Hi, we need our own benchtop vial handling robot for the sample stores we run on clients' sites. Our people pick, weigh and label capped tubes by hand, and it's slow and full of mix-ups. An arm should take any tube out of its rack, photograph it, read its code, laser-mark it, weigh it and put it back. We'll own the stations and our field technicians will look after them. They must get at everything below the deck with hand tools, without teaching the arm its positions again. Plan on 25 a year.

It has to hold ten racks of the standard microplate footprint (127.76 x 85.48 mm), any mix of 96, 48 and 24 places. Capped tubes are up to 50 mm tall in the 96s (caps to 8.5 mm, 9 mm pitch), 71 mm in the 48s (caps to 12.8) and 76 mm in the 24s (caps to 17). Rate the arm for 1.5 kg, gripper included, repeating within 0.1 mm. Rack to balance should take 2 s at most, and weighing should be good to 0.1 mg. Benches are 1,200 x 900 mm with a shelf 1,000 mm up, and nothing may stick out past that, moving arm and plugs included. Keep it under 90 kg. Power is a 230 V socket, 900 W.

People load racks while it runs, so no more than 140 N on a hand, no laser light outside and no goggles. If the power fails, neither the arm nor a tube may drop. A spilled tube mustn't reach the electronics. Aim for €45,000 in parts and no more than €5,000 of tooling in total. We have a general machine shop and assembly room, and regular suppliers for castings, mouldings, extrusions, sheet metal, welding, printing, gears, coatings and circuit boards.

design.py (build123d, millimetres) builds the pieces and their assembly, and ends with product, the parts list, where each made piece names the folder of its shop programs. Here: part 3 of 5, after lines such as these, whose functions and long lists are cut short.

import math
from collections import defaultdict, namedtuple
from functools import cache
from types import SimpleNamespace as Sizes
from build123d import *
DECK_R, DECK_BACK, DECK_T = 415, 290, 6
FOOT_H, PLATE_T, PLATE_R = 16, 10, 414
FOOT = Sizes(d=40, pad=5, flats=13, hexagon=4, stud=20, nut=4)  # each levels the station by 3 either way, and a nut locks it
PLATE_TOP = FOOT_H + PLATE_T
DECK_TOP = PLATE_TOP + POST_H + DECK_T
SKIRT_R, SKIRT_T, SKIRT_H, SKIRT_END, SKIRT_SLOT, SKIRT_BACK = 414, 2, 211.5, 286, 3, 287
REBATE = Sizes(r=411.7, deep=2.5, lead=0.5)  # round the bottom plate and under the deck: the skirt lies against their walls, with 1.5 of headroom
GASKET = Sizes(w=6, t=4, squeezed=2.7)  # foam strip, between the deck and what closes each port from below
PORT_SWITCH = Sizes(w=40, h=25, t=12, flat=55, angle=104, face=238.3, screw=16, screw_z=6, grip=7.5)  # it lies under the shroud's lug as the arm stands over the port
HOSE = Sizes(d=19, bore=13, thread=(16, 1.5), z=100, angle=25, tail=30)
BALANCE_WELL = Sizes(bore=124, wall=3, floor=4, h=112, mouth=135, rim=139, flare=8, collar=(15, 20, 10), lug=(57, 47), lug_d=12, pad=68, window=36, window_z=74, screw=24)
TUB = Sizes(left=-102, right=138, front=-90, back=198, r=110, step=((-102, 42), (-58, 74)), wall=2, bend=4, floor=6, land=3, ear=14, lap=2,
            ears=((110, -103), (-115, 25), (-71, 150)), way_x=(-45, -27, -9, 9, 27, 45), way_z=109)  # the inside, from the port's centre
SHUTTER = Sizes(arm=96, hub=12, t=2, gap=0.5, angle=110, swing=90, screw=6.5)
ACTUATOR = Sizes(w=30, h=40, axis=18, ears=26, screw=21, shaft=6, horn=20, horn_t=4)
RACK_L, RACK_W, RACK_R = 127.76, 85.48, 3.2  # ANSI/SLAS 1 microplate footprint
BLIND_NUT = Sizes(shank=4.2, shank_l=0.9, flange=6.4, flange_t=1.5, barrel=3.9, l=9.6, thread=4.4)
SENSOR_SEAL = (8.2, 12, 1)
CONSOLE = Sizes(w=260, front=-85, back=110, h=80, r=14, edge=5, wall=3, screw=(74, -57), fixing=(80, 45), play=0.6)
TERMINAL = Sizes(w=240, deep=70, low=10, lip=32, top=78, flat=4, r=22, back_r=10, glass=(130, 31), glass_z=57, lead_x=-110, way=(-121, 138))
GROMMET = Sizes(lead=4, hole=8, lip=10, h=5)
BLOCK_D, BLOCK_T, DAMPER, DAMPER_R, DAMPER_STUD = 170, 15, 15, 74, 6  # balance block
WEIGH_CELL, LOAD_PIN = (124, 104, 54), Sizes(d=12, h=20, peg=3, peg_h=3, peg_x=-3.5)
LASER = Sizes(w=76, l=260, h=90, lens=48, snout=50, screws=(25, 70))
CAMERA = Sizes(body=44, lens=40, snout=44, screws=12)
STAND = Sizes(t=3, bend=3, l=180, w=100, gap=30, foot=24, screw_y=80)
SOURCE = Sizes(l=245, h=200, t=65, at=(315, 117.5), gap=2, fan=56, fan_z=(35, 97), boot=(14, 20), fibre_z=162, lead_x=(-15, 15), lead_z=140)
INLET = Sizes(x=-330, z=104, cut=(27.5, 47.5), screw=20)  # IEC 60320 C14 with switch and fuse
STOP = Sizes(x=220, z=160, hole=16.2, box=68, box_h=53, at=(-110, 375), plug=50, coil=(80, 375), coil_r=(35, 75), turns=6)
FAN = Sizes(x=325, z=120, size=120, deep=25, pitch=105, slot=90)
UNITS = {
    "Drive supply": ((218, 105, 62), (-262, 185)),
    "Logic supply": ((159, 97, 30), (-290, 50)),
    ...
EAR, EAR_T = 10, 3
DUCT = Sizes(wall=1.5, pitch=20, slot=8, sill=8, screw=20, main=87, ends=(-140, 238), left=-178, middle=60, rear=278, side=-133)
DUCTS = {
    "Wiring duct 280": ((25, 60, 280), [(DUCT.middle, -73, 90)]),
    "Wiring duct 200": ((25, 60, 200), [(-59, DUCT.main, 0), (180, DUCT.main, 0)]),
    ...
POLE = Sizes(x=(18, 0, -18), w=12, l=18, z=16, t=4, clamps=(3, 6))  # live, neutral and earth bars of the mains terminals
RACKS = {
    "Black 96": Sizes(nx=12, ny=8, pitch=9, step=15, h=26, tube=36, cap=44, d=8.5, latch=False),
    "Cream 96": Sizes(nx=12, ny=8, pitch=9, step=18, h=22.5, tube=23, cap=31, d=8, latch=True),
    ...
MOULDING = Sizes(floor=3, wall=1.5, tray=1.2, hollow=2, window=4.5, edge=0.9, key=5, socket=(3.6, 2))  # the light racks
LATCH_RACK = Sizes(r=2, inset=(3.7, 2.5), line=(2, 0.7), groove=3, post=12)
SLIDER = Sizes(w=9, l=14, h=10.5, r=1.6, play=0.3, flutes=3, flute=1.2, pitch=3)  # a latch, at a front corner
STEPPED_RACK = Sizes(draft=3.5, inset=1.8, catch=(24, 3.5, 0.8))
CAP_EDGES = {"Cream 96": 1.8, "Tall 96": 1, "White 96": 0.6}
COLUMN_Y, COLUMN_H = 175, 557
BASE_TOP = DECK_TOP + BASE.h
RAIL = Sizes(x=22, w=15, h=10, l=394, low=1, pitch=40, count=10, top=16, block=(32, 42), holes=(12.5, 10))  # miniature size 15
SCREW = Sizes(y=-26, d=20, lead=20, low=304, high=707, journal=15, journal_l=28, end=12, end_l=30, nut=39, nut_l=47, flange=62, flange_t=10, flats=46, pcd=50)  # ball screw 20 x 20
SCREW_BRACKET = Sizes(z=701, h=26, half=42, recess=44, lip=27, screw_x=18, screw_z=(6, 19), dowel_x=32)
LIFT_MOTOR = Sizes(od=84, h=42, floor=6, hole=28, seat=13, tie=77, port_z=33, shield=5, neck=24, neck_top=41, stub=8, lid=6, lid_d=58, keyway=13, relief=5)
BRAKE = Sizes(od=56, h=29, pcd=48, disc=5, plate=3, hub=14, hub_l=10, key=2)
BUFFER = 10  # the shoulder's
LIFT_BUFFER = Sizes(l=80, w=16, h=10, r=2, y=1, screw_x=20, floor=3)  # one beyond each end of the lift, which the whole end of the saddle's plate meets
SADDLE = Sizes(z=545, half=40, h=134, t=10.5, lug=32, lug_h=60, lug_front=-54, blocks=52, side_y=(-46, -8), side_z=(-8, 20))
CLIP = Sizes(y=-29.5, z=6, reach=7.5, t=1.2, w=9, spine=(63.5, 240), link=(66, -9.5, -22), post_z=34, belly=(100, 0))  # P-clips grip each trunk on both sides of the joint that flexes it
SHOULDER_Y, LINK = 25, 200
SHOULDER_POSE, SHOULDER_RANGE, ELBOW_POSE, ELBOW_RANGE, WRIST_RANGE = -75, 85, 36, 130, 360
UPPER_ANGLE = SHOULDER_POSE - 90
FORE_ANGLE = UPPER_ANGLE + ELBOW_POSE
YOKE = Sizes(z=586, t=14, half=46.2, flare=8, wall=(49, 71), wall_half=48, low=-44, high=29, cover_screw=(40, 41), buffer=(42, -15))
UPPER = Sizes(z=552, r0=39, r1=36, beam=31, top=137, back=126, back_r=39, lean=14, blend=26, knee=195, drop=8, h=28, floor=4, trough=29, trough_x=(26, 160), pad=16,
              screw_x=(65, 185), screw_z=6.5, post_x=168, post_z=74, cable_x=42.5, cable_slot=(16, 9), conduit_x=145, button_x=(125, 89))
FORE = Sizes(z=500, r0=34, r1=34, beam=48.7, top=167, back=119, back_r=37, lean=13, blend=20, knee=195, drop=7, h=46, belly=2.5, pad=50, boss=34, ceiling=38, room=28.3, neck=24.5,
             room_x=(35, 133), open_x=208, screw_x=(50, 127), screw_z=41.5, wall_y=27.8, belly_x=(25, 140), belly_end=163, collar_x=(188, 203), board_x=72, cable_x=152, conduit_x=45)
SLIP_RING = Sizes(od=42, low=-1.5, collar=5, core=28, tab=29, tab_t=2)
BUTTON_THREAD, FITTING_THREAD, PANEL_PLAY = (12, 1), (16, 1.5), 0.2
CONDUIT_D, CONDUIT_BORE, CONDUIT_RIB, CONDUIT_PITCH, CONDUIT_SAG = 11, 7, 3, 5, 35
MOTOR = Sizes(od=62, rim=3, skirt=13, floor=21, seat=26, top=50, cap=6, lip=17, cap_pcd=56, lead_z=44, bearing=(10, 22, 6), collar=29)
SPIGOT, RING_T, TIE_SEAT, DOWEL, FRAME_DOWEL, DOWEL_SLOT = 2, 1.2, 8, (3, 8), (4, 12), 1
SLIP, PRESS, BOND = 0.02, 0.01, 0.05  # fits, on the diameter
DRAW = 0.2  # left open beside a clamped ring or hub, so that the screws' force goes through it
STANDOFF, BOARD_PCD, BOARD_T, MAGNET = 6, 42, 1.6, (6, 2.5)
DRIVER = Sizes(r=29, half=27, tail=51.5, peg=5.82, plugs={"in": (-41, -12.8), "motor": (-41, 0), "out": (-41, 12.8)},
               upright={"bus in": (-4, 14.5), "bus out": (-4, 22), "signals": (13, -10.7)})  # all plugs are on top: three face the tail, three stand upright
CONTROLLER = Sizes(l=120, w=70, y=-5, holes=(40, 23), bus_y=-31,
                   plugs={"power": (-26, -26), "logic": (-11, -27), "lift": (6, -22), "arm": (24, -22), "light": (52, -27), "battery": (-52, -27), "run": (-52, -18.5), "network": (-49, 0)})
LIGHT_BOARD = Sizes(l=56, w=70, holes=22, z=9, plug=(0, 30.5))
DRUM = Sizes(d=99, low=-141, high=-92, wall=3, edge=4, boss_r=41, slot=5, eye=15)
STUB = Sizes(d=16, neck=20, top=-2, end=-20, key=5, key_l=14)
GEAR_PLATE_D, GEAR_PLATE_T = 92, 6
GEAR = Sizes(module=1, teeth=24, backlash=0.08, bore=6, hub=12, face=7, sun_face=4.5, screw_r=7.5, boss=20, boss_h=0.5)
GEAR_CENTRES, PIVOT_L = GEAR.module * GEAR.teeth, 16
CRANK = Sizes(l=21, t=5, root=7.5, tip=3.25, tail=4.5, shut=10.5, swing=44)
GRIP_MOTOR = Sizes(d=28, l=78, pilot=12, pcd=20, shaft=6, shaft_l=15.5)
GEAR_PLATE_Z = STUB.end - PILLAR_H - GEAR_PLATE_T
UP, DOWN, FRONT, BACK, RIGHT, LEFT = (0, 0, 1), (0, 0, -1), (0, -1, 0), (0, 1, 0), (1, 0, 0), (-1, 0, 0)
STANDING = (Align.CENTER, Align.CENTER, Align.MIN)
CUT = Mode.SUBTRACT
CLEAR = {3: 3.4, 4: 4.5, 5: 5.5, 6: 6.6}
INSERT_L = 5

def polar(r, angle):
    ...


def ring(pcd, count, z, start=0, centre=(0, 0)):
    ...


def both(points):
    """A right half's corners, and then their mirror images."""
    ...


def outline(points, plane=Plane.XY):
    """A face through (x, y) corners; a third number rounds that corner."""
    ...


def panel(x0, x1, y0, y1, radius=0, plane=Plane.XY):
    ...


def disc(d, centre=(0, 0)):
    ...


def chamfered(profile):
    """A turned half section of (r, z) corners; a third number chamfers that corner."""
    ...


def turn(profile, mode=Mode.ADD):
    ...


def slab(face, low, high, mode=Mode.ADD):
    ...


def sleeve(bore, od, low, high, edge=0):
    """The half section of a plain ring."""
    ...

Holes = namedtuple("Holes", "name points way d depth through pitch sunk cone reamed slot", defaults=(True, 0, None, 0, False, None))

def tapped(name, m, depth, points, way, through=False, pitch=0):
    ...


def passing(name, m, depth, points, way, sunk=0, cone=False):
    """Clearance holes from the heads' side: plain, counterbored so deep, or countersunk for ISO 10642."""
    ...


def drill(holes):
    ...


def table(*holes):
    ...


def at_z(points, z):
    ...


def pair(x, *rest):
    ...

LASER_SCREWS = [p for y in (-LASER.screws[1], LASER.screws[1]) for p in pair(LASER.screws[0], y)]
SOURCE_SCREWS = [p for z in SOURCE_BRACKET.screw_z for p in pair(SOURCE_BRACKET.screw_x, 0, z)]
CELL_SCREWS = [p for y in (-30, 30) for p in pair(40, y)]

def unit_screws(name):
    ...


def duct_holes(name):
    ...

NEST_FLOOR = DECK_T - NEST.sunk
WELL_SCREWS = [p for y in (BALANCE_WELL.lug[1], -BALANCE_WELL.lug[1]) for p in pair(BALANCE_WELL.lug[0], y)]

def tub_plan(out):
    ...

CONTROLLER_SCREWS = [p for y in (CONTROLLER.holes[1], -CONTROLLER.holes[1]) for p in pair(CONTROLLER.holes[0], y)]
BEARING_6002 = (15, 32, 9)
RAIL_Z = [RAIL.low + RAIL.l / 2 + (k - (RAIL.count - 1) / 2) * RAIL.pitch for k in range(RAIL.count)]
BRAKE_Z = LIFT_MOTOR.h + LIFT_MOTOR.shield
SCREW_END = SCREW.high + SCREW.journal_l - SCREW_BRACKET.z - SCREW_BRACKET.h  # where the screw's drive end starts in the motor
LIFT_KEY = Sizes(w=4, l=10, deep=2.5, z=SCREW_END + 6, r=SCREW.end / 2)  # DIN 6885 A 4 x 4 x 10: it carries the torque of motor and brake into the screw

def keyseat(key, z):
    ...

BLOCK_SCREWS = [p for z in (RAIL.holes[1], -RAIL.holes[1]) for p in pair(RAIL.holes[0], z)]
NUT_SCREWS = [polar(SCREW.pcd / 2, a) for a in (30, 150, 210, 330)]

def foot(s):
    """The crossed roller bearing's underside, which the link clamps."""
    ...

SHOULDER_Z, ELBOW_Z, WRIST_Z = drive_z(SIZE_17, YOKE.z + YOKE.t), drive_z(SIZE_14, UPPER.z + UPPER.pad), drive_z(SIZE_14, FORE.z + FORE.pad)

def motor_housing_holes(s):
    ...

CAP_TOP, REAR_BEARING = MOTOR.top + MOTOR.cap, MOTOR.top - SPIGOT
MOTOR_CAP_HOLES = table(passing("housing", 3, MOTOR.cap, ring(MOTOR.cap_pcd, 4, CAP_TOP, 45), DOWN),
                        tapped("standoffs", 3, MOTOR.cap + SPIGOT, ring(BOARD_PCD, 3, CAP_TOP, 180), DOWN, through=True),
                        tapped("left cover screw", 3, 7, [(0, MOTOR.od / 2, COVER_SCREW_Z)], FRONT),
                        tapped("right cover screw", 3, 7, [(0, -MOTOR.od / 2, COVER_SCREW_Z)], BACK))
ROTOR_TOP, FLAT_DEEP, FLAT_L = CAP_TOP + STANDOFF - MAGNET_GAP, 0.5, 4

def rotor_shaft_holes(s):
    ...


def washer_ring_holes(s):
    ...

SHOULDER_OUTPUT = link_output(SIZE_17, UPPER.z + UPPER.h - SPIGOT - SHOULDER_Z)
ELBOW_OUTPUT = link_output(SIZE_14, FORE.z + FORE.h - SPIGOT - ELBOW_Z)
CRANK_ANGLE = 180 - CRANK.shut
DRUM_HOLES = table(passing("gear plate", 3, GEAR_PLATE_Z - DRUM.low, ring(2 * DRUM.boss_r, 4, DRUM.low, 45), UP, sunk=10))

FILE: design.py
def make_drum():
    d, r = DRUM, DRUM.d / 2
    with BuildPart() as drum:
        revolve(outline([(0, d.low), (r, d.low, d.edge), (r, d.high), (r - d.wall, d.high), (r - d.wall, d.low + d.wall, 2), (0, d.low + d.wall)], Plane.XZ), Axis.Z)
        with BuildSketch(Plane.XY.offset(d.low + 1)):
            with PolarLocations(d.boss_r + 1, 4, 45):
                RectangleRounded(11, 9, 2)
        extrude(amount=GEAR_PLATE_Z - d.low - 1)
        with BuildSketch(Plane.XY.offset(d.low)):  # the fingers' slots
            Circle(d.eye / 2)
            for k in range(4):
                with BuildLine(mode=Mode.PRIVATE) as path:
                    CenterArc(polar(GEAR_CENTRES, 90 * k), CRANK.l, 90 * k + CRANK_ANGLE - CRANK.swing - 1, CRANK.swing + 1)
                SlotArc(path.edge(), d.slot)
        extrude(amount=d.wall, mode=CUT)
        drill(DRUM_HOLES)
    return drum.part


# ================================================================ boards
DRIVER_HOLES = table(Holes("standoffs", ring(BOARD_PCD, 3, BOARD_T, 180), DOWN, 3.2, BOARD_T),
                     Holes("plugs' pegs", [(x - DRIVER.peg, y, BOARD_T) for x, y in DRIVER.plugs.values()], DOWN, 3, BOARD_T))
CONTROLLER_HOLES = table(Holes("standoffs", at_z(CONTROLLER_SCREWS, BOARD_T), DOWN, 3.2, BOARD_T),
                         Holes("RJ45 pegs", [(CONTROLLER.plugs["network"][0] + x, CONTROLLER.plugs["network"][1] + y, BOARD_T) for x, y in pair(5.7, -3)], DOWN, 3.2, BOARD_T),
                         Holes("inlet's pegs", [(CONTROLLER.plugs["power"][0] + x, CONTROLLER.plugs["power"][1] + y, BOARD_T) for x, y in pair(8, -3.2)], DOWN, 3, BOARD_T))
LIGHT_BOARD_HOLES = table(Holes("bosses", [(0, y, BOARD_T) for y in (LIGHT_BOARD.holes, -LIGHT_BOARD.holes)], DOWN, 3.2, BOARD_T))


def board(plan, holes):
    with BuildPart() as pcb:
        slab(plan, 0, BOARD_T)
        drill(holes)
    return pcb.part


def make_driver_board():
    return board((disc(2 * DRIVER.r) + panel(-DRIVER.tail, 0, -DRIVER.r, DRIVER.r)) & panel(-DRIVER.tail, LINK, -DRIVER.half, DRIVER.half, 5), DRIVER_HOLES)


def make_controller_board():
    return board(panel(-CONTROLLER.l / 2, CONTROLLER.l / 2, -CONTROLLER.w / 2, CONTROLLER.w / 2, 3), CONTROLLER_HOLES)


def make_light_board():
    return board(panel(-LIGHT_BOARD.l / 2, LIGHT_BOARD.l / 2, -LIGHT_BOARD.w / 2, LIGHT_BOARD.w / 2, 6), LIGHT_BOARD_HOLES)


# ================================================================ bought parts
def turned(*profiles):
    with BuildPart() as part:
        for profile in profiles:
            turn(profile)
    return part.part


def with_holes(part, *holes):
    with BuildPart() as holed:
        add(part)
        drill(table(*holes))
    return holed.part


def threads_of(*holes):
    return [{"male": False, "d": h.d, "pitch": h.pitch, "from": p, "to": tuple(Vector(p) + Vector(h.way) * h.depth)} for h in holes for p in h.points]


def male(d, pitch, low, high, x=0):
    return {"male": True, "d": d, "pitch": pitch, "from": (x, 0, high), "to": (x, 0, low)}


def socket_screw(head, m, length, key, top, deep):
    with BuildPart() as screw:
        revolve(outline(chamfered([(0, -length), (m / 2, -length, 0.12 * m), *head, (0, top)]), Plane.XZ), Axis.Z)
        with BuildSketch(Plane.XY.offset(top)):
            RegularPolygon(key / 2, 6, major_radius=False)
        extrude(amount=-deep, mode=CUT)
    return screw.part


@cache
def make_cap_screw(m, length):  # ISO 4762
    head, key = {3: (5.5, 2.5), 4: (7, 3), 5: (8.5, 4), 6: (10, 5)}[m]
    return socket_screw([(m / 2, 0), (head / 2, 0), (head / 2, m, 0.1 * m)], m, length, key, m, 0.55 * m)


@cache
def make_button_screw(m, length):  # ISO 7380
    r, high = 0.95 * m, 0.55 * m
    return socket_screw([(m / 2, 0), (r, 0), (r, 0.15 * high), (0.91 * r, 0.4 * high), (0.7 * r, 0.75 * high), (0.43 * r, high)], m, length, {3: 2, 4: 2.5}[m], high, 0.63 * high)


@cache
def make_countersunk_screw(m, length):  # ISO 10642
    return socket_screw([(m / 2, -0.62 * m), (1.12 * m, 0)], m, length, {3: 2, 4: 2.5, 6: 4}[m], 0, 0.44 * m)


@cache
def make_set_screw(m, length):  # ISO 4026
    return socket_screw([(m / 2, 0)], m, length, m / 2, 0, 0.4 * length)


WASHERS = {3: (3.2, 7, 0.5), 4: (4.3, 9, 0.8), 6: (6.4, 18, 1.6)}  # ISO 7089, and ISO 7093 for M6


@cache
def make_washer(m):
    return turned(sleeve(*WASHERS[m][:2], 0, WASHERS[m][2]))


@cache
def make_insert():
    return turned(sleeve(3, 4, -INSERT_L, 0))


@cache
def make_dowel(d, length):
    return turned([(0, 0), (d / 2, 0, 0.1 * d), (d / 2, length, 0.1 * d), (0, length)])


@cache
def make_magnet():
    return turned([(0, 0), (MAGNET[0] / 2, 0, 0.2), (MAGNET[0] / 2, MAGNET[1], 0.2), (0, MAGNET[1])])


STANDOFF_THREAD = tapped("top", 3, 4.6, [(0, 0, STANDOFF)], DOWN, through=True)


@cache
def make_standoff():
    with BuildPart() as standoff:
        with BuildSketch():
            RegularPolygon(2.5, 6, major_radius=False)
        extrude(amount=STANDOFF)
        turn([(0, -5), (1.5, -5, 0.3), (1.5, 0), (0, 0)])
        drill(table(STANDOFF_THREAD))
    return standoff.part


def make_key(key):
    with BuildPart() as part:
        with BuildSketch(Plane.YZ.offset(key.r - key.deep)):
            SlotOverall(key.l, key.w, rotation=90)
        extrude(amount=key.w)
    return part.part


PIVOT_HEAD, PIVOT_THREAD = (10, 4.5), 9.5


@cache
def make_shoulder_screw():  # ISO 7379, 6 x 16, M5; z = 0 is its shoulder
    shank = (GEAR.bore - 0.03) / 2
    return socket_screw([(2.5, 0), (shank, 0), (shank, PIVOT_L), (PIVOT_HEAD[0] / 2, PIVOT_L), (PIVOT_HEAD[0] / 2, PIVOT_L + PIVOT_HEAD[1], 0.4)], 5, PIVOT_THREAD, 3, PIVOT_L + PIVOT_HEAD[1], 2.4)


def studded(d, h, m, stud, edge=1):
    return turned([(0, -stud), (m / 2, -stud, 0.4), (m / 2, 0), (d / 2, 0), (d / 2, h, edge), (0, h)])


DAMPER_THREAD = tapped("top", 4, 7, [(0, 0, DAMPER)], DOWN, through=True)
FOOT_END = FOOT_H - FOOT.pad - FOOT.hexagon - FOOT.stud


@cache
def make_foot():
    """z = 0 is the plate's underside, and the bench lies toward +z."""
    with BuildPart() as levelling:
        turn([(0, FOOT_END), (4, FOOT_END, 0.8), (4, FOOT_H - FOOT.pad), (FOOT.d / 2, FOOT_H - FOOT.pad, 2), (FOOT.d / 2, FOOT_H, 1), (0, FOOT_H)])
        with BuildSketch(Plane.XY.offset(FOOT_END + FOOT.stud)):
            RegularPolygon(FOOT.flats / 2, 6, major_radius=False)
        extrude(amount=FOOT.hexagon)
    return levelling.part


@cache
def make_buffer():
    return studded(BUFFER, BUFFER, 4, 10)


LIFT_BUFFER_HOLES = passing("seat", 4, LIFT_BUFFER.h, pair(LIFT_BUFFER.screw_x, 0, LIFT_BUFFER.h), DOWN, sunk=LIFT_BUFFER.h - LIFT_BUFFER.floor)


def make_lift_buffer():
    b = LIFT_BUFFER
    with BuildPart() as block:
        slab(panel(-b.l / 2, b.l / 2, -b.w / 2, b.w / 2, b.r), 0, b.h)
        drill(table(LIFT_BUFFER_HOLES))
    return block.part


@cache
def make_damper():
    return with_holes(studded(DAMPER, DAMPER, 4, DAMPER_STUD, 0.3), DAMPER_THREAD)


@cache
def make_inner_ring(bore, od, width, land):
    return turned([(bore / 2, 0, 0.3), (land / 2, 0), (land / 2, width), (bore / 2, width, 0.3)])


@cache
def make_outer_ring(bore, od, width, land):
    """The outer ring of a ball bearing, with its balls and seals."""
    near, face = land / 2 + 0.3, od / 2 - 0.14 * (od - bore)
    return turned([(near, 0.3), (face, 0.3), (face, 0), (od / 2, 0, 0.3), (od / 2, width, 0.3), (face, width), (face, width - 0.3), (near, width - 0.3)])

def make_roller_ring(s, side):
    """The inner (-1) or outer (1) ring of a crossed roller bearing."""
    pitch, edge, width = s.rollers / 2, s.bearing[side > 0] / 2, s.bearing[2]
    near, vee, middle = pitch + side * 0.25, 0.707 * s.roller, width / 2
    track = [(near + vee, middle)] if side > 0 else [(pitch, middle + vee), (pitch + vee, middle), (pitch, middle - vee)]
    seam = [(edge, 0.48 * width), (edge - 0.4, 0.48 * width), (edge - 0.4, 0.52 * width), (edge, 0.52 * width)] if side > 0 else []
    return turned([(near, 0), (edge, 0, 0.05 * width), *seam, (edge, width, 0.05 * width), (near, width), (near, middle + vee), *track, (near, middle - vee)])


def make_seal(s):
    r, out, w = (s.output - SLIP) / 2, s.seal[0] / 2, s.seal[1]
    section = [(0.25, 0), (1, 0), (1, 1), (0.78, 1), (0.78, 0.3), (0.4, 0.3), (0.4, 0.93), (0.25, 0.93), (0, 0.72), (0.23, 0.3)]
    return turned([(r + u * (out - r), v * w) for u, v in section])


def spline_holes(s):
    return Holes("screws", ring(s.pcd, s.count, s.width, 180 / s.count), DOWN, 3.5, s.width)


def make_circular_spline(s):
    return with_holes(turned([(0.501 * s.teeth, 0), (s.spline / 2, 0, 0.5), (s.spline / 2, s.width, 0.5), (0.501 * s.teeth, s.width)]), spline_holes(s))


def make_flexspline(s):
    r, t, boss = 0.4965 * s.teeth, 0.012 * s.teeth, s.boss / 2
    cup = [(s.pilot / 2, s.cup), (boss, s.cup), (boss, s.cup + t), (r - t / 2, s.cup + t, 3 * t), (r - t / 2, -t), (r, 0), (r, s.width), (r - 1.5 * t, s.width),
           (r - 1.5 * t, s.cup + 2 * t, 2.4 * t), (boss, s.cup + 2 * t), (boss, s.cup + s.boss_t), (s.pilot / 2, s.cup + s.boss_t)]
    return with_holes(turned(cup), Holes("screws", ring(s.boss_pcd, 6, s.cup), UP, CLEAR[s.boss_screw[0]], s.boss_t))


def generator_thread(s):
    return tapped("set screw", 3, (s.hub - s.shaft) / 2 + 0.6, [(s.hub / 2, 0, s.set_z)], LEFT, through=True)


def make_wave_generator(s):
    r, balls, top = 0.475 * s.teeth, 0.41 * s.teeth, s.width - 0.3
    return with_holes(turned([(s.shaft / 2, 0), (r, 0), (r, top), (balls + 1, top), (balls + 1, top - 2), (balls - 1, top - 2), (balls - 1, top), (s.hub / 2, top), (s.hub / 2, s.hub_top), (s.shaft / 2, s.hub_top)]), generator_thread(s))


def make_stator(m):
    with BuildPart() as stack:
        turn(sleeve(m.gap, m.od, 0, m.stack))
        with PolarLocations(m.gap / 2, 18):
            Box(2.4, 1.2, m.stack, align=STANDING, mode=CUT)
    return stack.part


def make_windings(m):
    tall, inner, outer = (m.long - m.stack) / 2, m.gap / 2 + 1.3, m.od / 2 - m.rim
    return turned(*[[(inner, z), (outer, z), (outer, z + way * tall, 0.3 * tall), (inner, z + way * tall, 0.3 * tall)] for z, way in ((0, -1), (m.stack, 1))])


def make_rotor(m):
    with BuildPart() as rotor:
        turn(sleeve(m.bore, m.gap - 1.2, -2, m.stack + 2))
        with PolarLocations(m.gap / 2 - 0.6, 20):
            Box(3, 0.5, 4 * m.stack, mode=CUT)
    return rotor.part


SCREW_L, SCREW_TAIL = SCREW.high - SCREW.low, 13  # the screw's z = 0 is the lower end of its thread
LOCK_THREAD = SCREW_L + 2 * BEARING_6002[2] - 1


def make_ball_screw():
    s, journal, end = SCREW, (SCREW.journal + PRESS) / 2, SCREW_L + SCREW.journal_l
    with BuildPart() as screw:
        turn([(0, -SCREW_TAIL), (journal, -SCREW_TAIL, 0.5), (journal, -BEARING_6002[2] - 1.1), (7.15, -BEARING_6002[2] - 1.1), (7.15, -BEARING_6002[2]), (journal, -BEARING_6002[2]), (journal, 0),
              (s.d / 2, 0), (s.d / 2, SCREW_L), (journal, SCREW_L), (journal, LOCK_THREAD), (s.journal / 2, LOCK_THREAD), (s.journal / 2, end), (s.end / 2, end),
              (s.end / 2, end + s.end_l, 0.5), (0, end + s.end_l)])
        slab(panel(s.end / 2 - 1, s.end, -s.end, s.end), end + s.end_l - 10, end + s.end_l, CUT)
        keyseat(LIFT_KEY, end + LIFT_KEY.z - SCREW_END)
    return screw.part


NUT_HOLES = Holes("screws", at_z(NUT_SCREWS, -SCREW.flange_t), UP, 5.5, SCREW.flange_t)


def make_ball_nut():
    s = SCREW
    with BuildPart() as nut:
        slab(disc(s.flange) & panel(-s.flange, s.flange, -s.flats / 2, s.flats / 2), -s.flange_t, 0)
        Cylinder(s.nut / 2, s.nut_l - s.flange_t, align=STANDING)
        Hole(s.d / 2)
        drill(table(NUT_HOLES))
    return nut.part


def make_lock_nut():  # KM2, M15 x 1
    with BuildPart() as nut:
        turn([(7.5, 0), (10.5, 0), (12.5, 1), (12.5, 5), (7.5, 5)])
        with PolarLocations(12.5, 4):
            Box(4, 4, 12, mode=CUT)
    return nut.part


def make_circlip():  # DIN 471, 15
    with BuildPart() as clip:
        turn(sleeve(14.3, 18.7, 0, 1))
        slab(panel(0, 10, -1, 1), 0, 1, CUT)
    return clip.part


RAIL_HOLES = Holes("screws", [(0, -RAIL.h, z) for z in RAIL_Z], BACK, 3.5, RAIL.h, sunk=(6, 4.5))
BLOCK_THREADS = tapped("saddle", 3, 4, [(x, -RAIL.top, z) for x, z in BLOCK_SCREWS], BACK, through=True)


def rail_section(play):
    half, waist = RAIL.w / 2 + play, RAIL.w / 2 - 1.2 + play
    return outline(both([(half, 0), (half, -5), (waist, -6), (waist, -7.5), (half, -8.5), (half, -RAIL.h - play)]))


def make_rail():
    with BuildPart() as rail:
        slab(rail_section(0), RAIL.low, RAIL.low + RAIL.l)
        drill(table(RAIL_HOLES))
    return rail.part


def make_rail_block():
    (w, l) = RAIL.block
    with BuildPart() as block:
        slab(panel(-w / 2, w / 2, -RAIL.top, -4) - rail_section(0.03), -l / 2, l / 2)
        drill(table(BLOCK_THREADS))
    return block.part


BRAKE_BOLTS = ring(BRAKE.pcd, 3, 0, 60)


def make_brake_body():
    b = BRAKE
    with BuildPart() as body:
        turn(sleeve(b.hub + 1, b.od, b.disc + b.plate + 0.15, b.h, 0.5))
        with Locations(*BRAKE_BOLTS):
            Cylinder(2.75, b.h / 2, align=STANDING)
            Hole(1.6)
    return body.part


def make_brake_armature():
    b = BRAKE
    with BuildPart() as plate:
        turn(sleeve(b.hub + 1, b.od - 1, b.disc, b.disc + b.plate))
        with Locations(*BRAKE_BOLTS):
            Hole(2.95)
    return plate.part


def make_brake_disc():
    b = BRAKE
    with BuildPart() as rotor:
        turn([(LIFT_MOTOR.stub / 2, 0), (b.pcd / 2 - 3.75, 0), (b.pcd / 2 - 3.75, b.disc), (b.hub / 2, b.disc), (b.hub / 2, b.hub_l), (LIFT_MOTOR.stub / 2, b.hub_l)])
        slab(panel(0, LIFT_MOTOR.stub / 2 + 1, -b.key / 2, b.key / 2), 0, b.hub_l, CUT)
    return rotor.part


GRIP_MOTOR_THREADS = tapped("face", 3, 5, ring(GRIP_MOTOR.pcd, 4, 0, 45), UP, through=True)


def make_grip_motor():
    g, bore = GRIP_MOTOR, GRIP_MOTOR.shaft / 2 + 0.02
    return with_holes(turned([(bore, -2), (g.pilot / 2 - 0.01, -2), (g.pilot / 2 - 0.01, 0), (g.d / 2, 0, 0.4), (g.d / 2, 30), (g.d / 2 - 0.5, 30), (g.d / 2 - 0.5, g.l, 1), (0, g.l), (0, 8), (bore, 8)]), GRIP_MOTOR_THREADS)


def make_grip_motor_shaft():
    g = GRIP_MOTOR
    with BuildPart() as shaft:
        turn([(0, -g.shaft_l), (g.shaft / 2 - 0.01, -g.shaft_l, 0.3), (g.shaft / 2 - 0.01, 8), (0, 8)])
        slab(panel(g.shaft / 2 - FLAT_DEEP, g.shaft, -g.shaft, g.shaft), -g.shaft_l, -GEAR_PLATE_T, CUT)
    return shaft.part


def make_teach_button():
    return studded(16, 6, 12, 14, 0.8)


def make_release_button():
    return studded(15, 6, 12, 14, 3)


def make_conduit_fitting():
    r = FITTING_THREAD[0] / 2
    return turned([(CONDUIT_BORE / 2, -9), (r, -9, 0.4), (r, 0), (r + 1, 0), (r + 1, 1.5), (CONDUIT_BORE / 2, 1.5)])


def make_ring(bore, od, high):
    return turned(sleeve(bore, od, 0, high))


def make_round(d, high):
    return turned([(0, 0), (d / 2, 0), (d / 2, high), (0, high)])


STATOR_HOLES = passing("link", 3, SLIP_RING.tab_t, [(-SLIP_RING.tab, 0, FORE.boss - SLIP_RING.tab_t)], UP)
RING_THREAD = tapped("set screw", 3, (SLIP_RING.od - STUB.neck) / 2 + 0.3, [(SLIP_RING.od / 2, 0, SLIP_RING.low + SLIP_RING.collar / 2)], LEFT, through=True)


def make_slip_ring_stator():
    s = SLIP_RING
    with BuildPart() as case:
        slab(disc(s.od), s.low + s.collar + 0.5, FORE.boss)
        slab(panel(-s.tab - 4, 0, -5, 5, 2), FORE.boss - s.tab_t, FORE.boss)
        Hole(s.core / 2 + 0.2)
        drill(table(STATOR_HOLES))
    return case.part


def make_slip_ring_rotor():
    s, bore = SLIP_RING, (STUB.neck + BOND) / 2
    return with_holes(turned([(bore, s.low), (s.od / 2, s.low), (s.od / 2, s.low + s.collar), (s.core / 2, s.low + s.collar), (s.core / 2, FORE.boss - 1), (bore, FORE.boss - 1, 0.5)]), RING_THREAD)


BUSHES = {7: (5.6, 7), 11: (8, 6), 14: (11, 6), 20: (16, 12)}  # hole: bore, length


def make_grommet():
    lead, hole, lip = GROMMET.lead / 2, GROMMET.hole / 2, GROMMET.lip / 2
    return turned([(lead, -DECK_T), (hole, -DECK_T, 0.5), (hole, 0), (lip, 0), (lip, 1), (lead + 1, GROMMET.h), (lead, GROMMET.h)])


def make_tub_gasket():
    """It is stuck over the walls' top edge, z = 0."""
    side = (GASKET.w - TUB.wall) / 2
    with BuildPart() as gasket:
        slab(tub_plan(TUB.wall + side) - tub_plan(-side), -TUB.lap, GASKET.t)
        slab(tub_plan(TUB.wall) - tub_plan(0), -TUB.lap, 0, CUT)
    return gasket.part


NUT_THREAD = tapped("blind", 3, BLIND_NUT.shank_l + BLIND_NUT.thread, [(0, 0, -BLIND_NUT.shank_l)], UP, through=True)


def make_blind_nut():
    n = BLIND_NUT
    return with_holes(turned([(0, -n.shank_l), (n.shank / 2, -n.shank_l), (n.shank / 2, 0), (n.flange / 2, 0), (n.flange / 2, n.flange_t), (n.barrel / 2, n.flange_t), (n.barrel / 2, n.l, 0.8), (0, n.l)]), NUT_THREAD)


@cache
def make_cable_bush(d):
    bore, length = BUSHES[d]
    return turned([(bore / 2, -length), (d / 2, -length, 0.3), (d / 2, 0), (d / 2 + 1, 0), (d / 2 + 1, 1, 0.3), (bore / 2, 1, 0.5)])


TOOTHED_WASHER = (4.3, 8, 0.5)  # DIN 6798 A 4.3, pressed flat


@cache
def make_toothed_washer():
    with BuildPart() as washer:
        turn(sleeve(*TOOTHED_WASHER[:2], 0, TOOTHED_WASHER[2]))
        with PolarLocations(TOOTHED_WASHER[1] / 2, 11):
            Box(2, 0.4, 2, mode=CUT)
    return washer.part


@cache
def make_nut(m, flats, high):
    with BuildPart() as nut:
        with BuildSketch():
            RegularPolygon(flats / 2, 6, major_radius=False)
            Circle(m / 2, mode=CUT)
        extrude(amount=high)
    return nut.part


def clip_loop(bore):
    return CLIP.reach, bore / 2 + CLIP.t + 0.1


def make_cable_clip(bore):
    """A P-clip with its screw's hole on z and its loop along y."""
    loop = clip_loop(bore)
    with BuildPart() as clip:
        extrude(Plane.XZ * (panel(-4, CLIP.reach, 0, 2 * CLIP.t) + disc(2 * loop[1], loop) - disc(bore, loop)), CLIP.w / 2, both=True)
        Hole(CLEAR[3] / 2)
    return clip.part


def make_duct(name):
    w, h, l = DUCTS[name][0]
    with BuildPart() as duct:
        Box(l, w, h, align=STANDING)
        slab(panel(-l, l, DUCT.wall - w / 2, w / 2 - DUCT.wall), DUCT.wall, h, CUT)
        with Locations((0, 0, DUCT.sill)):
            with GridLocations(DUCT.pitch, 0, l // DUCT.pitch - 1, 1):
                Box(DUCT.slot, w, h, align=STANDING, mode=CUT)
        drill(table(duct_holes(name)))
    return duct.part


def make_unit(name):
    """A cased unit, with a ledge for its terminals and slots in its lid."""
    l, w, h = UNITS[name][0]
    with BuildPart() as case:
        slab(panel(-l / 2, l / 2, -w / 2, w / 2, 2), 0, h)
        slab(panel(-l / 2 - EAR, l / 2 + EAR, -w / 2, w / 2, 2), 0, EAR_T)
        if l > 90:
            slab(panel(l / 2 - 14, l, -w, w), 0.6 * h, h, CUT)
            with Locations((-7, 0, h)):
                with GridLocations(10, 0, int(l / 20), 1):
                    Box(3, 0.6 * w, 2, mode=CUT)
        drill(table(passing("ears", 4, EAR_T, at_z(unit_screws(name), 0), UP)))
    return case.part


def make_mains_terminals():
    with BuildPart() as block:
        add(make_unit("Mains terminals"))
        with Locations(*[(x, 0, POLE.z) for x in POLE.x]):
            Box(POLE.w, POLE.l, UNITS["Mains terminals"][0][2], align=STANDING, mode=CUT)
    return block.part


def make_terminal_bar():
    with BuildPart() as bar:
        Box(POLE.w, POLE.l, POLE.t, align=STANDING)
    return bar.part


CELL_THREADS, LASER_THREADS, CAMERA_THREADS = (tapped("base", 4, 8, at_z(points, 0), UP, through=True) for points in (CELL_SCREWS, LASER_SCREWS, pair(CAMERA.screws, 0)))


SHIELD_THREADS = tapped("lid", 3, 8, at_z(WELL_SCREWS, WEIGH_CELL[2]), DOWN, through=True)


def make_weigh_cell():
    (l, w, h), pin = WEIGH_CELL, LOAD_PIN
    with BuildPart() as cell:
        slab(panel(-l / 2, l / 2, -w / 2, w / 2, 6), 0, h)
        slab(disc(pin.d), h, h + pin.h)
        slab(disc(pin.peg, (pin.peg_x, 0)), h + pin.h, h + pin.h + pin.peg_h)
        drill(table(CELL_THREADS, SHIELD_THREADS))
    return cell.part


ACTUATOR_HOLES = passing("well", 3, 3, pair(ACTUATOR.screw, 0, 3), DOWN)
HORN_THREADS = tapped("shutter", 3, ACTUATOR.horn_t, pair(SHUTTER.screw, 0, 0), DOWN, through=True)


def make_shutter_actuator():
    a = ACTUATOR
    with BuildPart() as case:
        slab(panel(-a.ears, a.ears, -a.h / 2, a.h / 2, 4), 0, 3)
        slab(panel(-a.w / 2, a.w / 2, -a.h / 2, a.h / 2, 2), 3, 3 + a.w)
        with Locations(Plane((0, a.h / 2, a.axis), z_dir=FRONT)):
            Cylinder(a.shaft / 2 + SLIP, a.h / 2, align=STANDING, mode=CUT)
        drill(table(ACTUATOR_HOLES))
    return case.part


def make_actuator_horn():
    """z = 0 is the face that the shutter lies on."""
    a, end = ACTUATOR, -ACTUATOR.horn_t - SHUTTER.gap - ACTUATOR.h / 2
    return with_holes(turned([(0, end), (a.shaft / 2, end, 0.3), (a.shaft / 2, -a.horn_t), (a.horn / 2, -a.horn_t), (a.horn / 2, 0), (0, 0)]), HORN_THREADS)


def optical_head(w, l, h, lens, snout, threads):
    with BuildPart() as head:
        slab(panel(-w / 2, w / 2, -l / 2, l / 2, 3), 0, h)
        with Locations(Plane((0, -l / 2, h / 2), z_dir=FRONT)):
            Cylinder(lens / 2, snout, align=STANDING)
        with Locations(Plane((0, -l / 2 - snout, h / 2), z_dir=BACK)):
            Cylinder(lens / 2 - 4, 3, align=STANDING, mode=CUT)
        drill(table(threads))
    return head.part


def make_laser_head():
    return optical_head(LASER.w, LASER.l, LASER.h, LASER.lens, LASER.snout, LASER_THREADS)


SOURCE_THREADS = tapped("base", 4, 8, [(x, y - STAND.t, z) for x, y, z in SOURCE_SCREWS], FRONT, through=True)
SOURCE_MIDDLE = -STAND.t - SOURCE.t / 2


def make_laser_source():
    """Its base lies against the bracket, its fans blow along it, and its fibre leaves the front end through a boot."""
    s = SOURCE
    with BuildPart() as source:
        slab(panel(-s.l / 2, s.l / 2, -STAND.t - s.t, -STAND.t, 2), s.gap, s.gap + s.h)
        with Locations(*[Plane((side * s.l / 2, SOURCE_MIDDLE, z), z_dir=(-side, 0, 0)) for side in (1, -1) for z in s.fan_z]):
            Cylinder(s.fan / 2, 3, align=STANDING, mode=CUT)
            Cylinder(s.fan / 5, 3, align=STANDING)
        with Locations(Plane((-s.l / 2, SOURCE_MIDDLE, s.fibre_z), z_dir=LEFT)):
            Cylinder(s.boot[0] / 2, s.boot[1], align=STANDING)
        drill(table(SOURCE_THREADS))
    return source.part


def make_line_camera():
    return optical_head(CAMERA.body, CAMERA.body, CAMERA.body, CAMERA.lens, CAMERA.snout, CAMERA_THREADS)


IONISER_HOLES = passing("well", 3, 3, pair(BALANCE_WELL.screw, 0, 3), DOWN)


def make_ioniser():
    with BuildPart() as ioniser:
        slab(panel(-29, 29, -22, 22, 4), 0, 3)
        slab(panel(-17, 17, -20, 20, 3), 3, 24)
        drill(table(IONISER_HOLES))
    return ioniser.part


PORT_SWITCH_HOLES = passing("well", 3, PORT_SWITCH.t, pair(PORT_SWITCH.screw, 0, PORT_SWITCH.t), DOWN, sunk=PORT_SWITCH.t - PORT_SWITCH.grip)


def make_port_switch():
    """Its reading face looks up through the port, at the tag in the shroud's lug."""
    s = PORT_SWITCH
    with BuildPart() as switch:
        extrude(panel(-s.w / 2, s.w / 2, 0, s.t, 2, Plane.XZ.offset(s.screw_z)), -s.h)
        drill(table(PORT_SWITCH_HOLES))
    return switch.part


TAIL_THREAD = 10


def make_hose_tail():
    r, bore = HOSE.thread[0] / 2, HOSE.bore / 2 - 1
    with BuildPart() as tail:
        with BuildSketch():
            RegularPolygon(r + 1.5, 6, major_radius=False)
        extrude(amount=6)
        turn([(0, -TAIL_THREAD), (r, -TAIL_THREAD, 0.8), (r, 0), (bore + 1, 0), (bore + 1, HOSE.tail, 0.5), (0, HOSE.tail)])
        Hole(bore)
    return tail.part


SENSOR_THREAD = NEST_FLOOR + SENSOR_SEAL[2] + 2


def make_rack_sensor():
    return turned([(0, -SENSOR_THREAD), (4, -SENSOR_THREAD, 0.3), (4, 0), (6, 0), (6, 3), (4, 3), (4, 19), (0, 19)])


INLET_HOLES = passing("flange", 3, 3, pair(INLET.screw, 0, 3), DOWN)
FAN_HOLES = passing("corners", 4, FAN.deep, [p for y in (1, -1) for p in pair(FAN.pitch / 2, y * FAN.pitch / 2, FAN.deep)], DOWN)
STOP_THREAD, PLUG_THREAD, SOCKET_THREAD = (16, 1.5), (12, 1), (20, 1.5)


def make_mains_inlet():
    """It sits behind the panel, z = 0, and looks out through its window."""
    w, h = (size / 2 - 0.2 for size in INLET.cut)
    with BuildPart() as inlet:
        slab(panel(-25, 25, -26, 26, 5), 0, 3)
        slab(panel(-w, w, -h, h, 2), -4, 27)
        slab(panel(-12, 12, -21.5, -5.5, 2), -4, 12, CUT)
        slab(panel(-9, 9, 7, 20, 1), -7, -4)
        drill(table(INLET_HOLES))
    return inlet.part


def make_fan():
    with BuildPart() as fan:
        slab(panel(-FAN.size / 2, FAN.size / 2, -FAN.size / 2, FAN.size / 2, 4) - disc(FAN.size - 4), 0, FAN.deep)
        Cylinder(22, FAN.deep, align=STANDING)
        with Locations((0, 0, FAN.deep / 2)):
            with PolarLocations(39, 7):
                Box(39, 22, 1.5, rotation=(40, 0, 0))
        drill(table(FAN_HOLES))
    return fan.part


GLAND = Sizes(d=22, l=20, z=13.5)


def make_stop_box():
    half = STOP.box / 2
    with BuildPart() as case:
        slab(panel(-half, half, -half, half, 6), 0, STOP.box_h)
        with Locations(Plane((half, 0, GLAND.z), z_dir=RIGHT)):
            Cylinder(GLAND.d / 2, GLAND.l, align=STANDING)
    return case.part


def make_stop_button():
    return turned([(0, 0), (14.75, 0), (14.75, 11), (9, 11), (9, 20), (20, 20), (20, 39, 6), (0, 39)])


def make_stop_socket():
    return turned([(0, -15), (8, -15, 0.8), (8, 0), (10, 0), (10, 4), (6, 4), (6, -5), (0, -5)])


def make_stop_plug():
    return turned([(0, -4), (6, -4, 0.5), (6, 4), (10, 4), (10, 10), (9.5, 10), (9.5, STOP.plug, 4), (0, STOP.plug)])


def make_network_socket():
    with BuildPart() as socket:
        turn([(0, -22), (10, -22), (10, 0), (13, 0), (13, 4, 1), (0, 4)])
        slab(panel(-6, 6, -4, 4), -10, 4, CUT)
    return socket.part


EARTH_STACK = TOOTHED_WASHER[2] + 0.8


@cache
def make_earth_tag():
    with BuildPart() as tag:
        slab(disc(8) + panel(0, 12, -2, 2) - disc(4.3), 0, EARTH_STACK - TOOTHED_WASHER[2])
    return tag.part


TERMINAL_THREADS = tapped("back", 4, 8, pair(CONSOLE.fixing[0], 0, CONSOLE.fixing[1]), FRONT, through=True)
TERMINAL_SLOPE = math.atan2(TERMINAL.top - TERMINAL.lip, TERMINAL.deep - TERMINAL.flat)
TERMINAL_FACE = Plane((0, (TERMINAL.glass_z - TERMINAL.lip) / math.tan(TERMINAL_SLOPE) - TERMINAL.deep, TERMINAL.glass_z), RIGHT, (0, -math.sin(TERMINAL_SLOPE), math.cos(TERMINAL_SLOPE)))


def terminal_plan(inset=0):
    t = TERMINAL
    return outline(both([(t.w / 2 - inset, inset - t.deep, t.r - inset), (t.w / 2 - inset, 0, t.back_r - inset)]))


def terminal_window():
    l, w = TERMINAL.glass
    return panel(-l / 2, l / 2, -w / 2, w / 2, 1, TERMINAL_FACE)


def make_terminal_case():
    t = TERMINAL
    with BuildPart() as case:
        slab(terminal_plan(), t.lip, t.top)
        extrude(outline([(-t.deep, t.lip), (-t.flat, t.top, t.back_r), (t.back_r, t.top), (t.back_r, 2 * t.top), (-t.deep, 2 * t.top)], Plane.YZ), t.w, both=True, mode=CUT)
        extrude(terminal_window(), -2, mode=CUT)
        drill(table(TERMINAL_THREADS))
    return case.part


def make_terminal_tray():
    with BuildPart() as tray:
        slab(terminal_plan(), TERMINAL.low, TERMINAL.lip)
        fillet(tray.edges().group_by(Axis.Z)[0], 5)
    return tray.part


def make_terminal_sole():
    with BuildPart() as sole:
        slab(terminal_plan(7), 0, TERMINAL.low)
    return sole.part


def make_terminal_display():
    with BuildPart() as glass:
        extrude(terminal_window(), -2)
    return glass.part


def rack_array(r, d):
    with BuildSketch() as array:
        with GridLocations(r.pitch, r.pitch, r.nx, r.ny):
            Circle(d / 2)
    return array.sketch


@cache
def make_rack(kind):
    r = RACKS[kind]
    with BuildPart() as rack:
        slab(panel(-RACK_L / 2, RACK_L / 2, -RACK_W / 2, RACK_W / 2, RACK_R), 0, r.step)
        slab(panel(2 - RACK_L / 2, RACK_L / 2 - 2, 2 - RACK_W / 2, RACK_W / 2 - 2, RACK_R), r.step, r.h)
        slab(rack_array(r, r.d - 1), MOULDING.floor, r.h, CUT)
    return rack.part


def rack_plan(x, y, radius, keyed=False):
    """The footprint less x and y all round; keyed: the corner at tube A1 is cut off, so that the lid goes on one way."""
    l, w, key = RACK_L / 2 - x, RACK_W / 2 - y, MOULDING.key
    return outline([(l, -w, radius), (l, w, radius), *([(key - l, w, radius), (-l, w - key, radius)] if keyed else [(-l, w, radius)]), (-l, -w, radius)])


def rack_wells(r, x, y):
    """The tray inside a rack's rim, its wells, the windows under the tubes' codes, and its hollow underside."""
    m = MOULDING
    slab(rack_plan(x + m.wall, y + m.wall, 1, True), r.h - m.tray, r.h, CUT)
    slab(rack_array(r, r.d - 1), m.floor, r.h, CUT)
    slab(rack_array(r, m.window), 0, m.floor, CUT)
    slab(rack_plan(m.wall, m.wall, 1), 0, m.hollow, CUT)


def make_latch_rack(kind):
    """Its lid sits on the ledge round the rim. Each latch slides along a track in the rack's end, from its front corner toward the post."""
    r, k, s, (x, y) = RACKS[kind], LATCH_RACK, SLIDER, LATCH_RACK.inset
    track, end, side = r.step - s.h, RACK_L / 2, RACK_W / 2
    with BuildPart() as rack:
        slab(rack_plan(0, 0, k.r), 0, r.step)
        fillet(rack.edges().group_by(Axis.Z)[-1], MOULDING.edge)
        slab(rack_plan(x, y, k.r, True), r.step, r.h)
        fillet(rack.edges().group_by(Axis.Z)[-1], MOULDING.edge)
        slab(rack_plan(0, 0, k.r) - rack_plan(x + k.line[1], y + k.line[1], k.r, True), r.step + k.line[0], r.step + sum(k.line), CUT)
        rack_wells(r, x, y)
        for hand in (1, -1):
            slab(panel(hand * (end - x), hand * end, -side, side - k.post), track, r.step, CUT)
            slab(panel(hand * (end - x), hand * end, -side, side), track, track + k.groove, CUT)
            slab(panel(hand * (end - s.w), hand * end, -side, s.l + s.play - side), track, r.h, CUT)
    return rack.part


def make_stepped_rack(kind):
    """Two drafted tiers; its lid sits on the lower one, and snaps into a catch in each end of the upper."""
    r, k = RACKS[kind], STEPPED_RACK
    lean, (catch_l, catch_h, catch_deep) = math.tan(math.radians(k.draft)), k.catch
    inset = k.inset + r.step * lean
    top = inset + (r.h - r.step) * lean
    with BuildPart() as rack:
        extrude(rack_plan(0, 0, RACK_R), r.step, dir=UP, taper=k.draft)
        fillet(rack.edges().group_by(Axis.Z)[-1], MOULDING.edge)
        extrude(Pos(0, 0, r.step) * rack_plan(inset, inset, RACK_R, True), r.h - r.step, dir=UP, taper=k.draft)
        fillet(rack.edges().group_by(Axis.Z)[-1], MOULDING.edge)
        rack_wells(r, top, top)
        with Locations(*pair(RACK_L / 2 - inset, 0, r.step + catch_h / 2)):
            Box(2 * catch_deep, catch_l, catch_h, align=STANDING, mode=CUT)
    return rack.part


def upright_array(r, d, low, high):
    with BuildPart() as array:
        slab(rack_array(r, d), low, high)
    return array.part


@cache
def make_tubes(kind):
    return upright_array(RACKS[kind], RACKS[kind].d - 1.2, MOULDING.floor, RACKS[kind].tube)


@cache
def make_caps(kind):
    return upright_array(RACKS[kind], RACKS[kind].d, RACKS[kind].tube, RACKS[kind].cap)


def make_round_caps(kind):
    """Caps with a rounded crown, and a socket for the decapper."""
    r, (socket, deep) = RACKS[kind], MOULDING.socket
    with BuildPart() as cap:
        revolve(outline([(0, r.tube), (r.d / 2, r.tube), (r.d / 2, r.cap, CAP_EDGES[kind]), (socket / 2, r.cap), (socket / 2, r.cap - deep), (0, r.cap - deep)], Plane.XZ), Axis.Z)
    with BuildPart() as caps:
        with GridLocations(r.pitch, r.pitch, r.nx, r.ny):
            add(cap.part)
    return caps.part


def make_latches(kind):
    """Two rounded sliders: a fluted thumb piece, flush with the rack's end, and on it the tongue that locks the lid."""
    r, s, end = RACKS[kind], SLIDER, RACK_L / 2
    track, tongue = r.step - s.h, end - LATCH_RACK.inset[0]
    with BuildPart() as latches:
        section = outline([(end - s.w, track), (end, track), (end, r.step + 1), (tongue, r.step + 1), (tongue, r.h), (end - s.w, r.h)], Plane.XZ.offset(RACK_W / 2))
        extrude(section, s.l, dir=BACK)
        fillet([e for e in latches.edges() if not (abs(e.center().X - tongue) < 0.01 and abs(e.center().Z - r.step - 1) < 0.01)], s.r)
        with Locations((end, (s.l - RACK_W) / 2, track)):
            with GridLocations(0, s.pitch, 1, s.flutes):
                Cylinder(s.flute / 2, r.h, align=STANDING, mode=CUT)
        mirror(about=Plane.YZ)
    return latches.part


# ================================================================ places, bodies and order of assembly
PLACES, BODIES, JOINS = defaultdict(list), defaultdict(list, frame=[]), []
STATION, ON_PLATE, UNDER_DECK = Pos(0, 0, FOOT_H), Pos(0, 0, PLATE_TOP), Pos(0, 0, DECK_TOP - DECK_T)
COLUMN, SPINE_AT, SADDLE_AT = Pos(0, COLUMN_Y, DECK_TOP), Pos(0, COLUMN_Y, BASE_TOP), Pos(0, COLUMN_Y, SADDLE.z)
CAP_AT = SPINE_AT * Pos(0, 0, COLUMN_H)
SCREW_AXIS, SHOULDER = Pos(0, COLUMN_Y + SCREW.y), Pos(0, SHOULDER_Y)
ELBOW = SHOULDER * Rot(0, 0, UPPER_ANGLE) * Pos(LINK, 0)
WRIST = ELBOW * Rot(0, 0, ELBOW_POSE) * Pos(LINK, 0)
YOKE_AT, UPPER_AT = SHOULDER * Pos(0, 0, YOKE.z), SHOULDER * Pos(0, 0, UPPER.z) * Rot(0, 0, UPPER_ANGLE)
FORE_AT = ELBOW * Pos(0, 0, FORE.z) * Rot(0, 0, ELBOW_POSE)
COLLAR_AT = WRIST * Pos(0, 0, FORE.z)
HAND_AT = COLLAR_AT * Rot(0, 0, -FORE_ANGLE)
LIFT_DRIVE = SCREW_AXIS * Pos(0, 0, SCREW_BRACKET.z + SCREW_BRACKET.h)
SHOULDER_DRIVE, ELBOW_DRIVE, WRIST_DRIVE = SHOULDER * Pos(0, 0, SHOULDER_Z) * Rot(0, 0, -90), ELBOW * Pos(0, 0, ELBOW_Z), WRIST * Pos(0, 0, WRIST_Z)
PANEL_AT = ON_PLATE * Pos(0, SKIRT_BACK + SKIRT_T) * Rot(90, 0, 0)
CONDUIT_AT = Location(Plane((UPPER_AT * Pos(UPPER.conduit_x, 0)).position, (ELBOW * Pos(*polar(FORE.conduit_x, ELBOW_POSE))).position - (ELBOW * Pos(UPPER.conduit_x - LINK, 0)).position, UP))
SKIRT_AT, FLIP = ON_PLATE * Pos(0, 0, -REBATE.deep), Rot(180, 0, 0)


def lift(z):
    return Pos(0, 0, z)


def copies(piece, body, *places):
    """Sets copies of a piece on a body, and gives their names."""
    PLACES[piece] += places
    names = [f"{piece}-{len(PLACES[piece]) - k}" for k in reversed(range(len(places)))]
    BODIES[body] += names
    return names


def placed(piece, shape):
    return [place * shape for place in PLACES[piece]]


def last(piece):
    return f"{piece}-{len(PLACES[piece])}"


def put(names, way=UP, travel=80, frame=Pos()):
    return {"put": names, "from": tuple((frame * Pos(way)).position - frame.position), "travel": travel}


def fit(piece, body, place, way=UP, travel=80, join=None):
    """The step that brings one copy, from a way in its own frame; join: the piece that holds it, and how."""
    names = copies(piece, body, place)
    if join:
        JOINS.append([names[0], last(join[0]), join[1]])
    return put(names, way, travel, place)


def group(name, steps, way=UP, travel=150):
    return [{"group": name, "steps": steps}, put(["@" + name], way, travel)]


def swung_in(name, steps, *path):
    """A group that comes by several straight moves, listed from its place outward."""
    return [{"group": name, "steps": steps}, {"put": ["@" + name], "path": path}]


def mouths(frame, holes, out=0):
    """Where the heads of the screws in these holes bear, z outward."""
    deep = holes.sunk[1] if holes.sunk else 0
    return [frame * Location(Plane(Vector(p) + Vector(holes.way) * (deep - out), z_dir=-Vector(holes.way))) for p in holes.points]


def screws(piece, body, frame, holes, out=0, host=None, travel=65):
    places = mouths(frame, holes, out)
    names = copies(piece, body, *places)
    JOINS.extend([name, last(host), "press"] for name in names if host)
    return put(names, UP, travel, places[0])


def bushes(body, frame, holes, host):
    return screws(f"Cable bush {holes.d}", body, frame, holes, host=host, travel=20)


def dowels(body, frame, holes, host):
    piece, length = ("Dowel", DOWEL[1]) if holes.d == DOWEL[0] else ("Dowel 4x12", FRAME_DOWEL[1])
    return screws(piece, body, frame, holes, -length / 2, host, 20)


def rings(name, turning, fixed, place, way, shaft):
    """The step that brings both rings of a bearing, pressed on its shaft."""
    inner, outer = copies(name + " inner ring", turning, place), copies(name + " outer ring", fixed, place)
    JOINS.append([inner[0], shaft, "press"])
    return put(inner + outer, way, 80)


def stator(name, body, place, housing):
    names = copies(name + " stator", body, place) + copies(name + " windings", body, place)
    JOINS.append([names[0], last(housing), "glue"])
    return put(names)


def through_panel(piece, body, place, t):
    """A button or fitting from below, and its nut inside."""
    thread = FITTING_THREAD if piece == "Conduit fitting" else BUTTON_THREAD
    return [fit(piece, body, place * FLIP), fit(f"Panel nut M{thread[0]}", body, place * lift(t) * Rot(0, 0, 30))]


def clipped(piece, body, place, fastener="Cap screw M3x8"):
    """A P-clip, and the screw or nut on it."""
    return [fit(piece, body, place, travel=20), fit(fastener, body, place * lift(2 * CLIP.t), travel=20)]


def earthing(face, fastener):
    """A toothed washer on a masked face, the earth lead's tag, and the screw or nut."""
    return [fit(piece, "frame", face * lift(z), travel=20) for piece, z in (("Toothed washer", 0), ("Earth tag", TOOTHED_WASHER[2]), (fastener, EARTH_STACK))]


def board_on_standoffs(piece, body, frame, threads, place, holes):
    return [screws("Standoff", body, frame, threads), fit(piece, body, place, tuple(-Vector(holes.way))), screws("Cap screw M3x5", body, place, holes)]

def rotary_drive(joint, s, ratio, frame, fixed, moving, output, turned_to):
    """Seal, gear and motor of one joint; turned_to is the output's angle in the drive's frame."""
    rotor, out, size, reducer = joint + " rotor", frame * Rot(0, 0, turned_to), f" {s.size}", f"Reducer {s.size}-{ratio} "
    motor, bearing = f"Motor {s.motor.od}x{s.motor.stack}", f"Roller bearing {s.bearing[0]}"
    shaft, housing = "Rotor shaft" + size, "Motor housing" + size
    steps = [fit("Seal" + size, fixed, frame * lift(foot(s) - s.seal[1] - 1), join=({"shoulder": "Yoke", "elbow": "Upper link", "wrist": "Forearm link"}[joint], "press"))]
    spindle = [fit(output, moving, out)]
    if joint != "wrist":
        end = (SHOULDER_OUTPUT if joint == "shoulder" else ELBOW_OUTPUT).end
        spindle.append(fit("Dowel", moving, out * Pos(s.link_pcd / 2, 0, end - 3), DOWN, 20, (output, "press")))
    spindle += [rings(bearing, moving, fixed, frame * lift(foot(s)), UP, last(output)), fit("Clamp disc" + size, moving, out), fit("Gear housing" + size, fixed, frame),
                fit(reducer + "flexspline", moving, out), fit("Washer ring" + size, moving, out * lift(s.cup + s.boss_t)),
                screws("Cap screw M{}x{}".format(*s.boss_screw), moving, out * lift(s.cup + s.boss_t), washer_ring_holes(s)["flexspline"]),
                fit(reducer + "circular spline", fixed, frame), screws("Cap screw M3x12", fixed, frame, spline_holes(s))]
    spinning = [fit(shaft, rotor, frame), fit(motor + " rotor", rotor, frame * lift(MOTOR.seat), join=(shaft, "glue")),
                rings("Bearing 6900", rotor, fixed, frame * lift(MOTOR.floor - MOTOR.bearing[2]), DOWN, last(shaft)),
                rings("Bearing 6900", rotor, fixed, frame * lift(REAR_BEARING), UP, last(shaft)),
                fit("Encoder magnet", rotor, frame * lift(ROTOR_TOP - MAGNET[1]), join=(shaft, "glue"))]
    washer = WASHERS[s.end_screw][2]
    driving = [fit(housing, fixed, frame), stator(motor, fixed, frame * lift(MOTOR.seat), housing), bushes(fixed, frame, motor_housing_holes(s)["leads"], housing), *group(joint + " rotor", spinning),
               fit("Motor cap", fixed, frame), screws("Cap screw M3x12", fixed, frame, MOTOR_CAP_HOLES["housing"]),
               fit(reducer + "wave generator", rotor, frame, DOWN), fit(f"Washer M{s.end_screw}", rotor, frame * lift(-washer), DOWN),
               screws(f"Cap screw M{s.end_screw}x{2 * s.end_screw}", rotor, frame, rotor_shaft_holes(s)["end screw"], washer + DRAW),
               screws("Set screw M3x4", rotor, frame, generator_thread(s), s.shaft / 2 - FLAT_DEEP + 4 - s.hub / 2),
               screws("Set screw M4x5", fixed, frame, motor_housing_holes(s)["grease port"], -0.3),
               *board_on_standoffs("Driver board", fixed, frame, MOTOR_CAP_HOLES["standoffs"], frame * lift(CAP_TOP + STANDOFF), DRIVER_HOLES["standoffs"])]
    JOINS.extend([[f"Bearing 6900 outer ring-{len(PLACES['Bearing 6900 outer ring']) - 1}", last(housing), "glue"], [last("Bearing 6900 outer ring"), last("Motor cap"), "glue"]])
    return [*steps, *group(joint + " gear", spindle), *group(joint + " motor", driving)]


LIFT_DRIVER_AT = LIFT_DRIVE * Pos(0, 0, BRAKE_Z + BRAKE.h + LIFT_MOTOR.lid + STANDOFF) * Rot(0, 0, 180)


def lift_buffer(place):
    return [fit("Lift buffer", "frame", place, travel=20), screws("Button screw M4x10", "frame", place, LIFT_BUFFER_HOLES)]
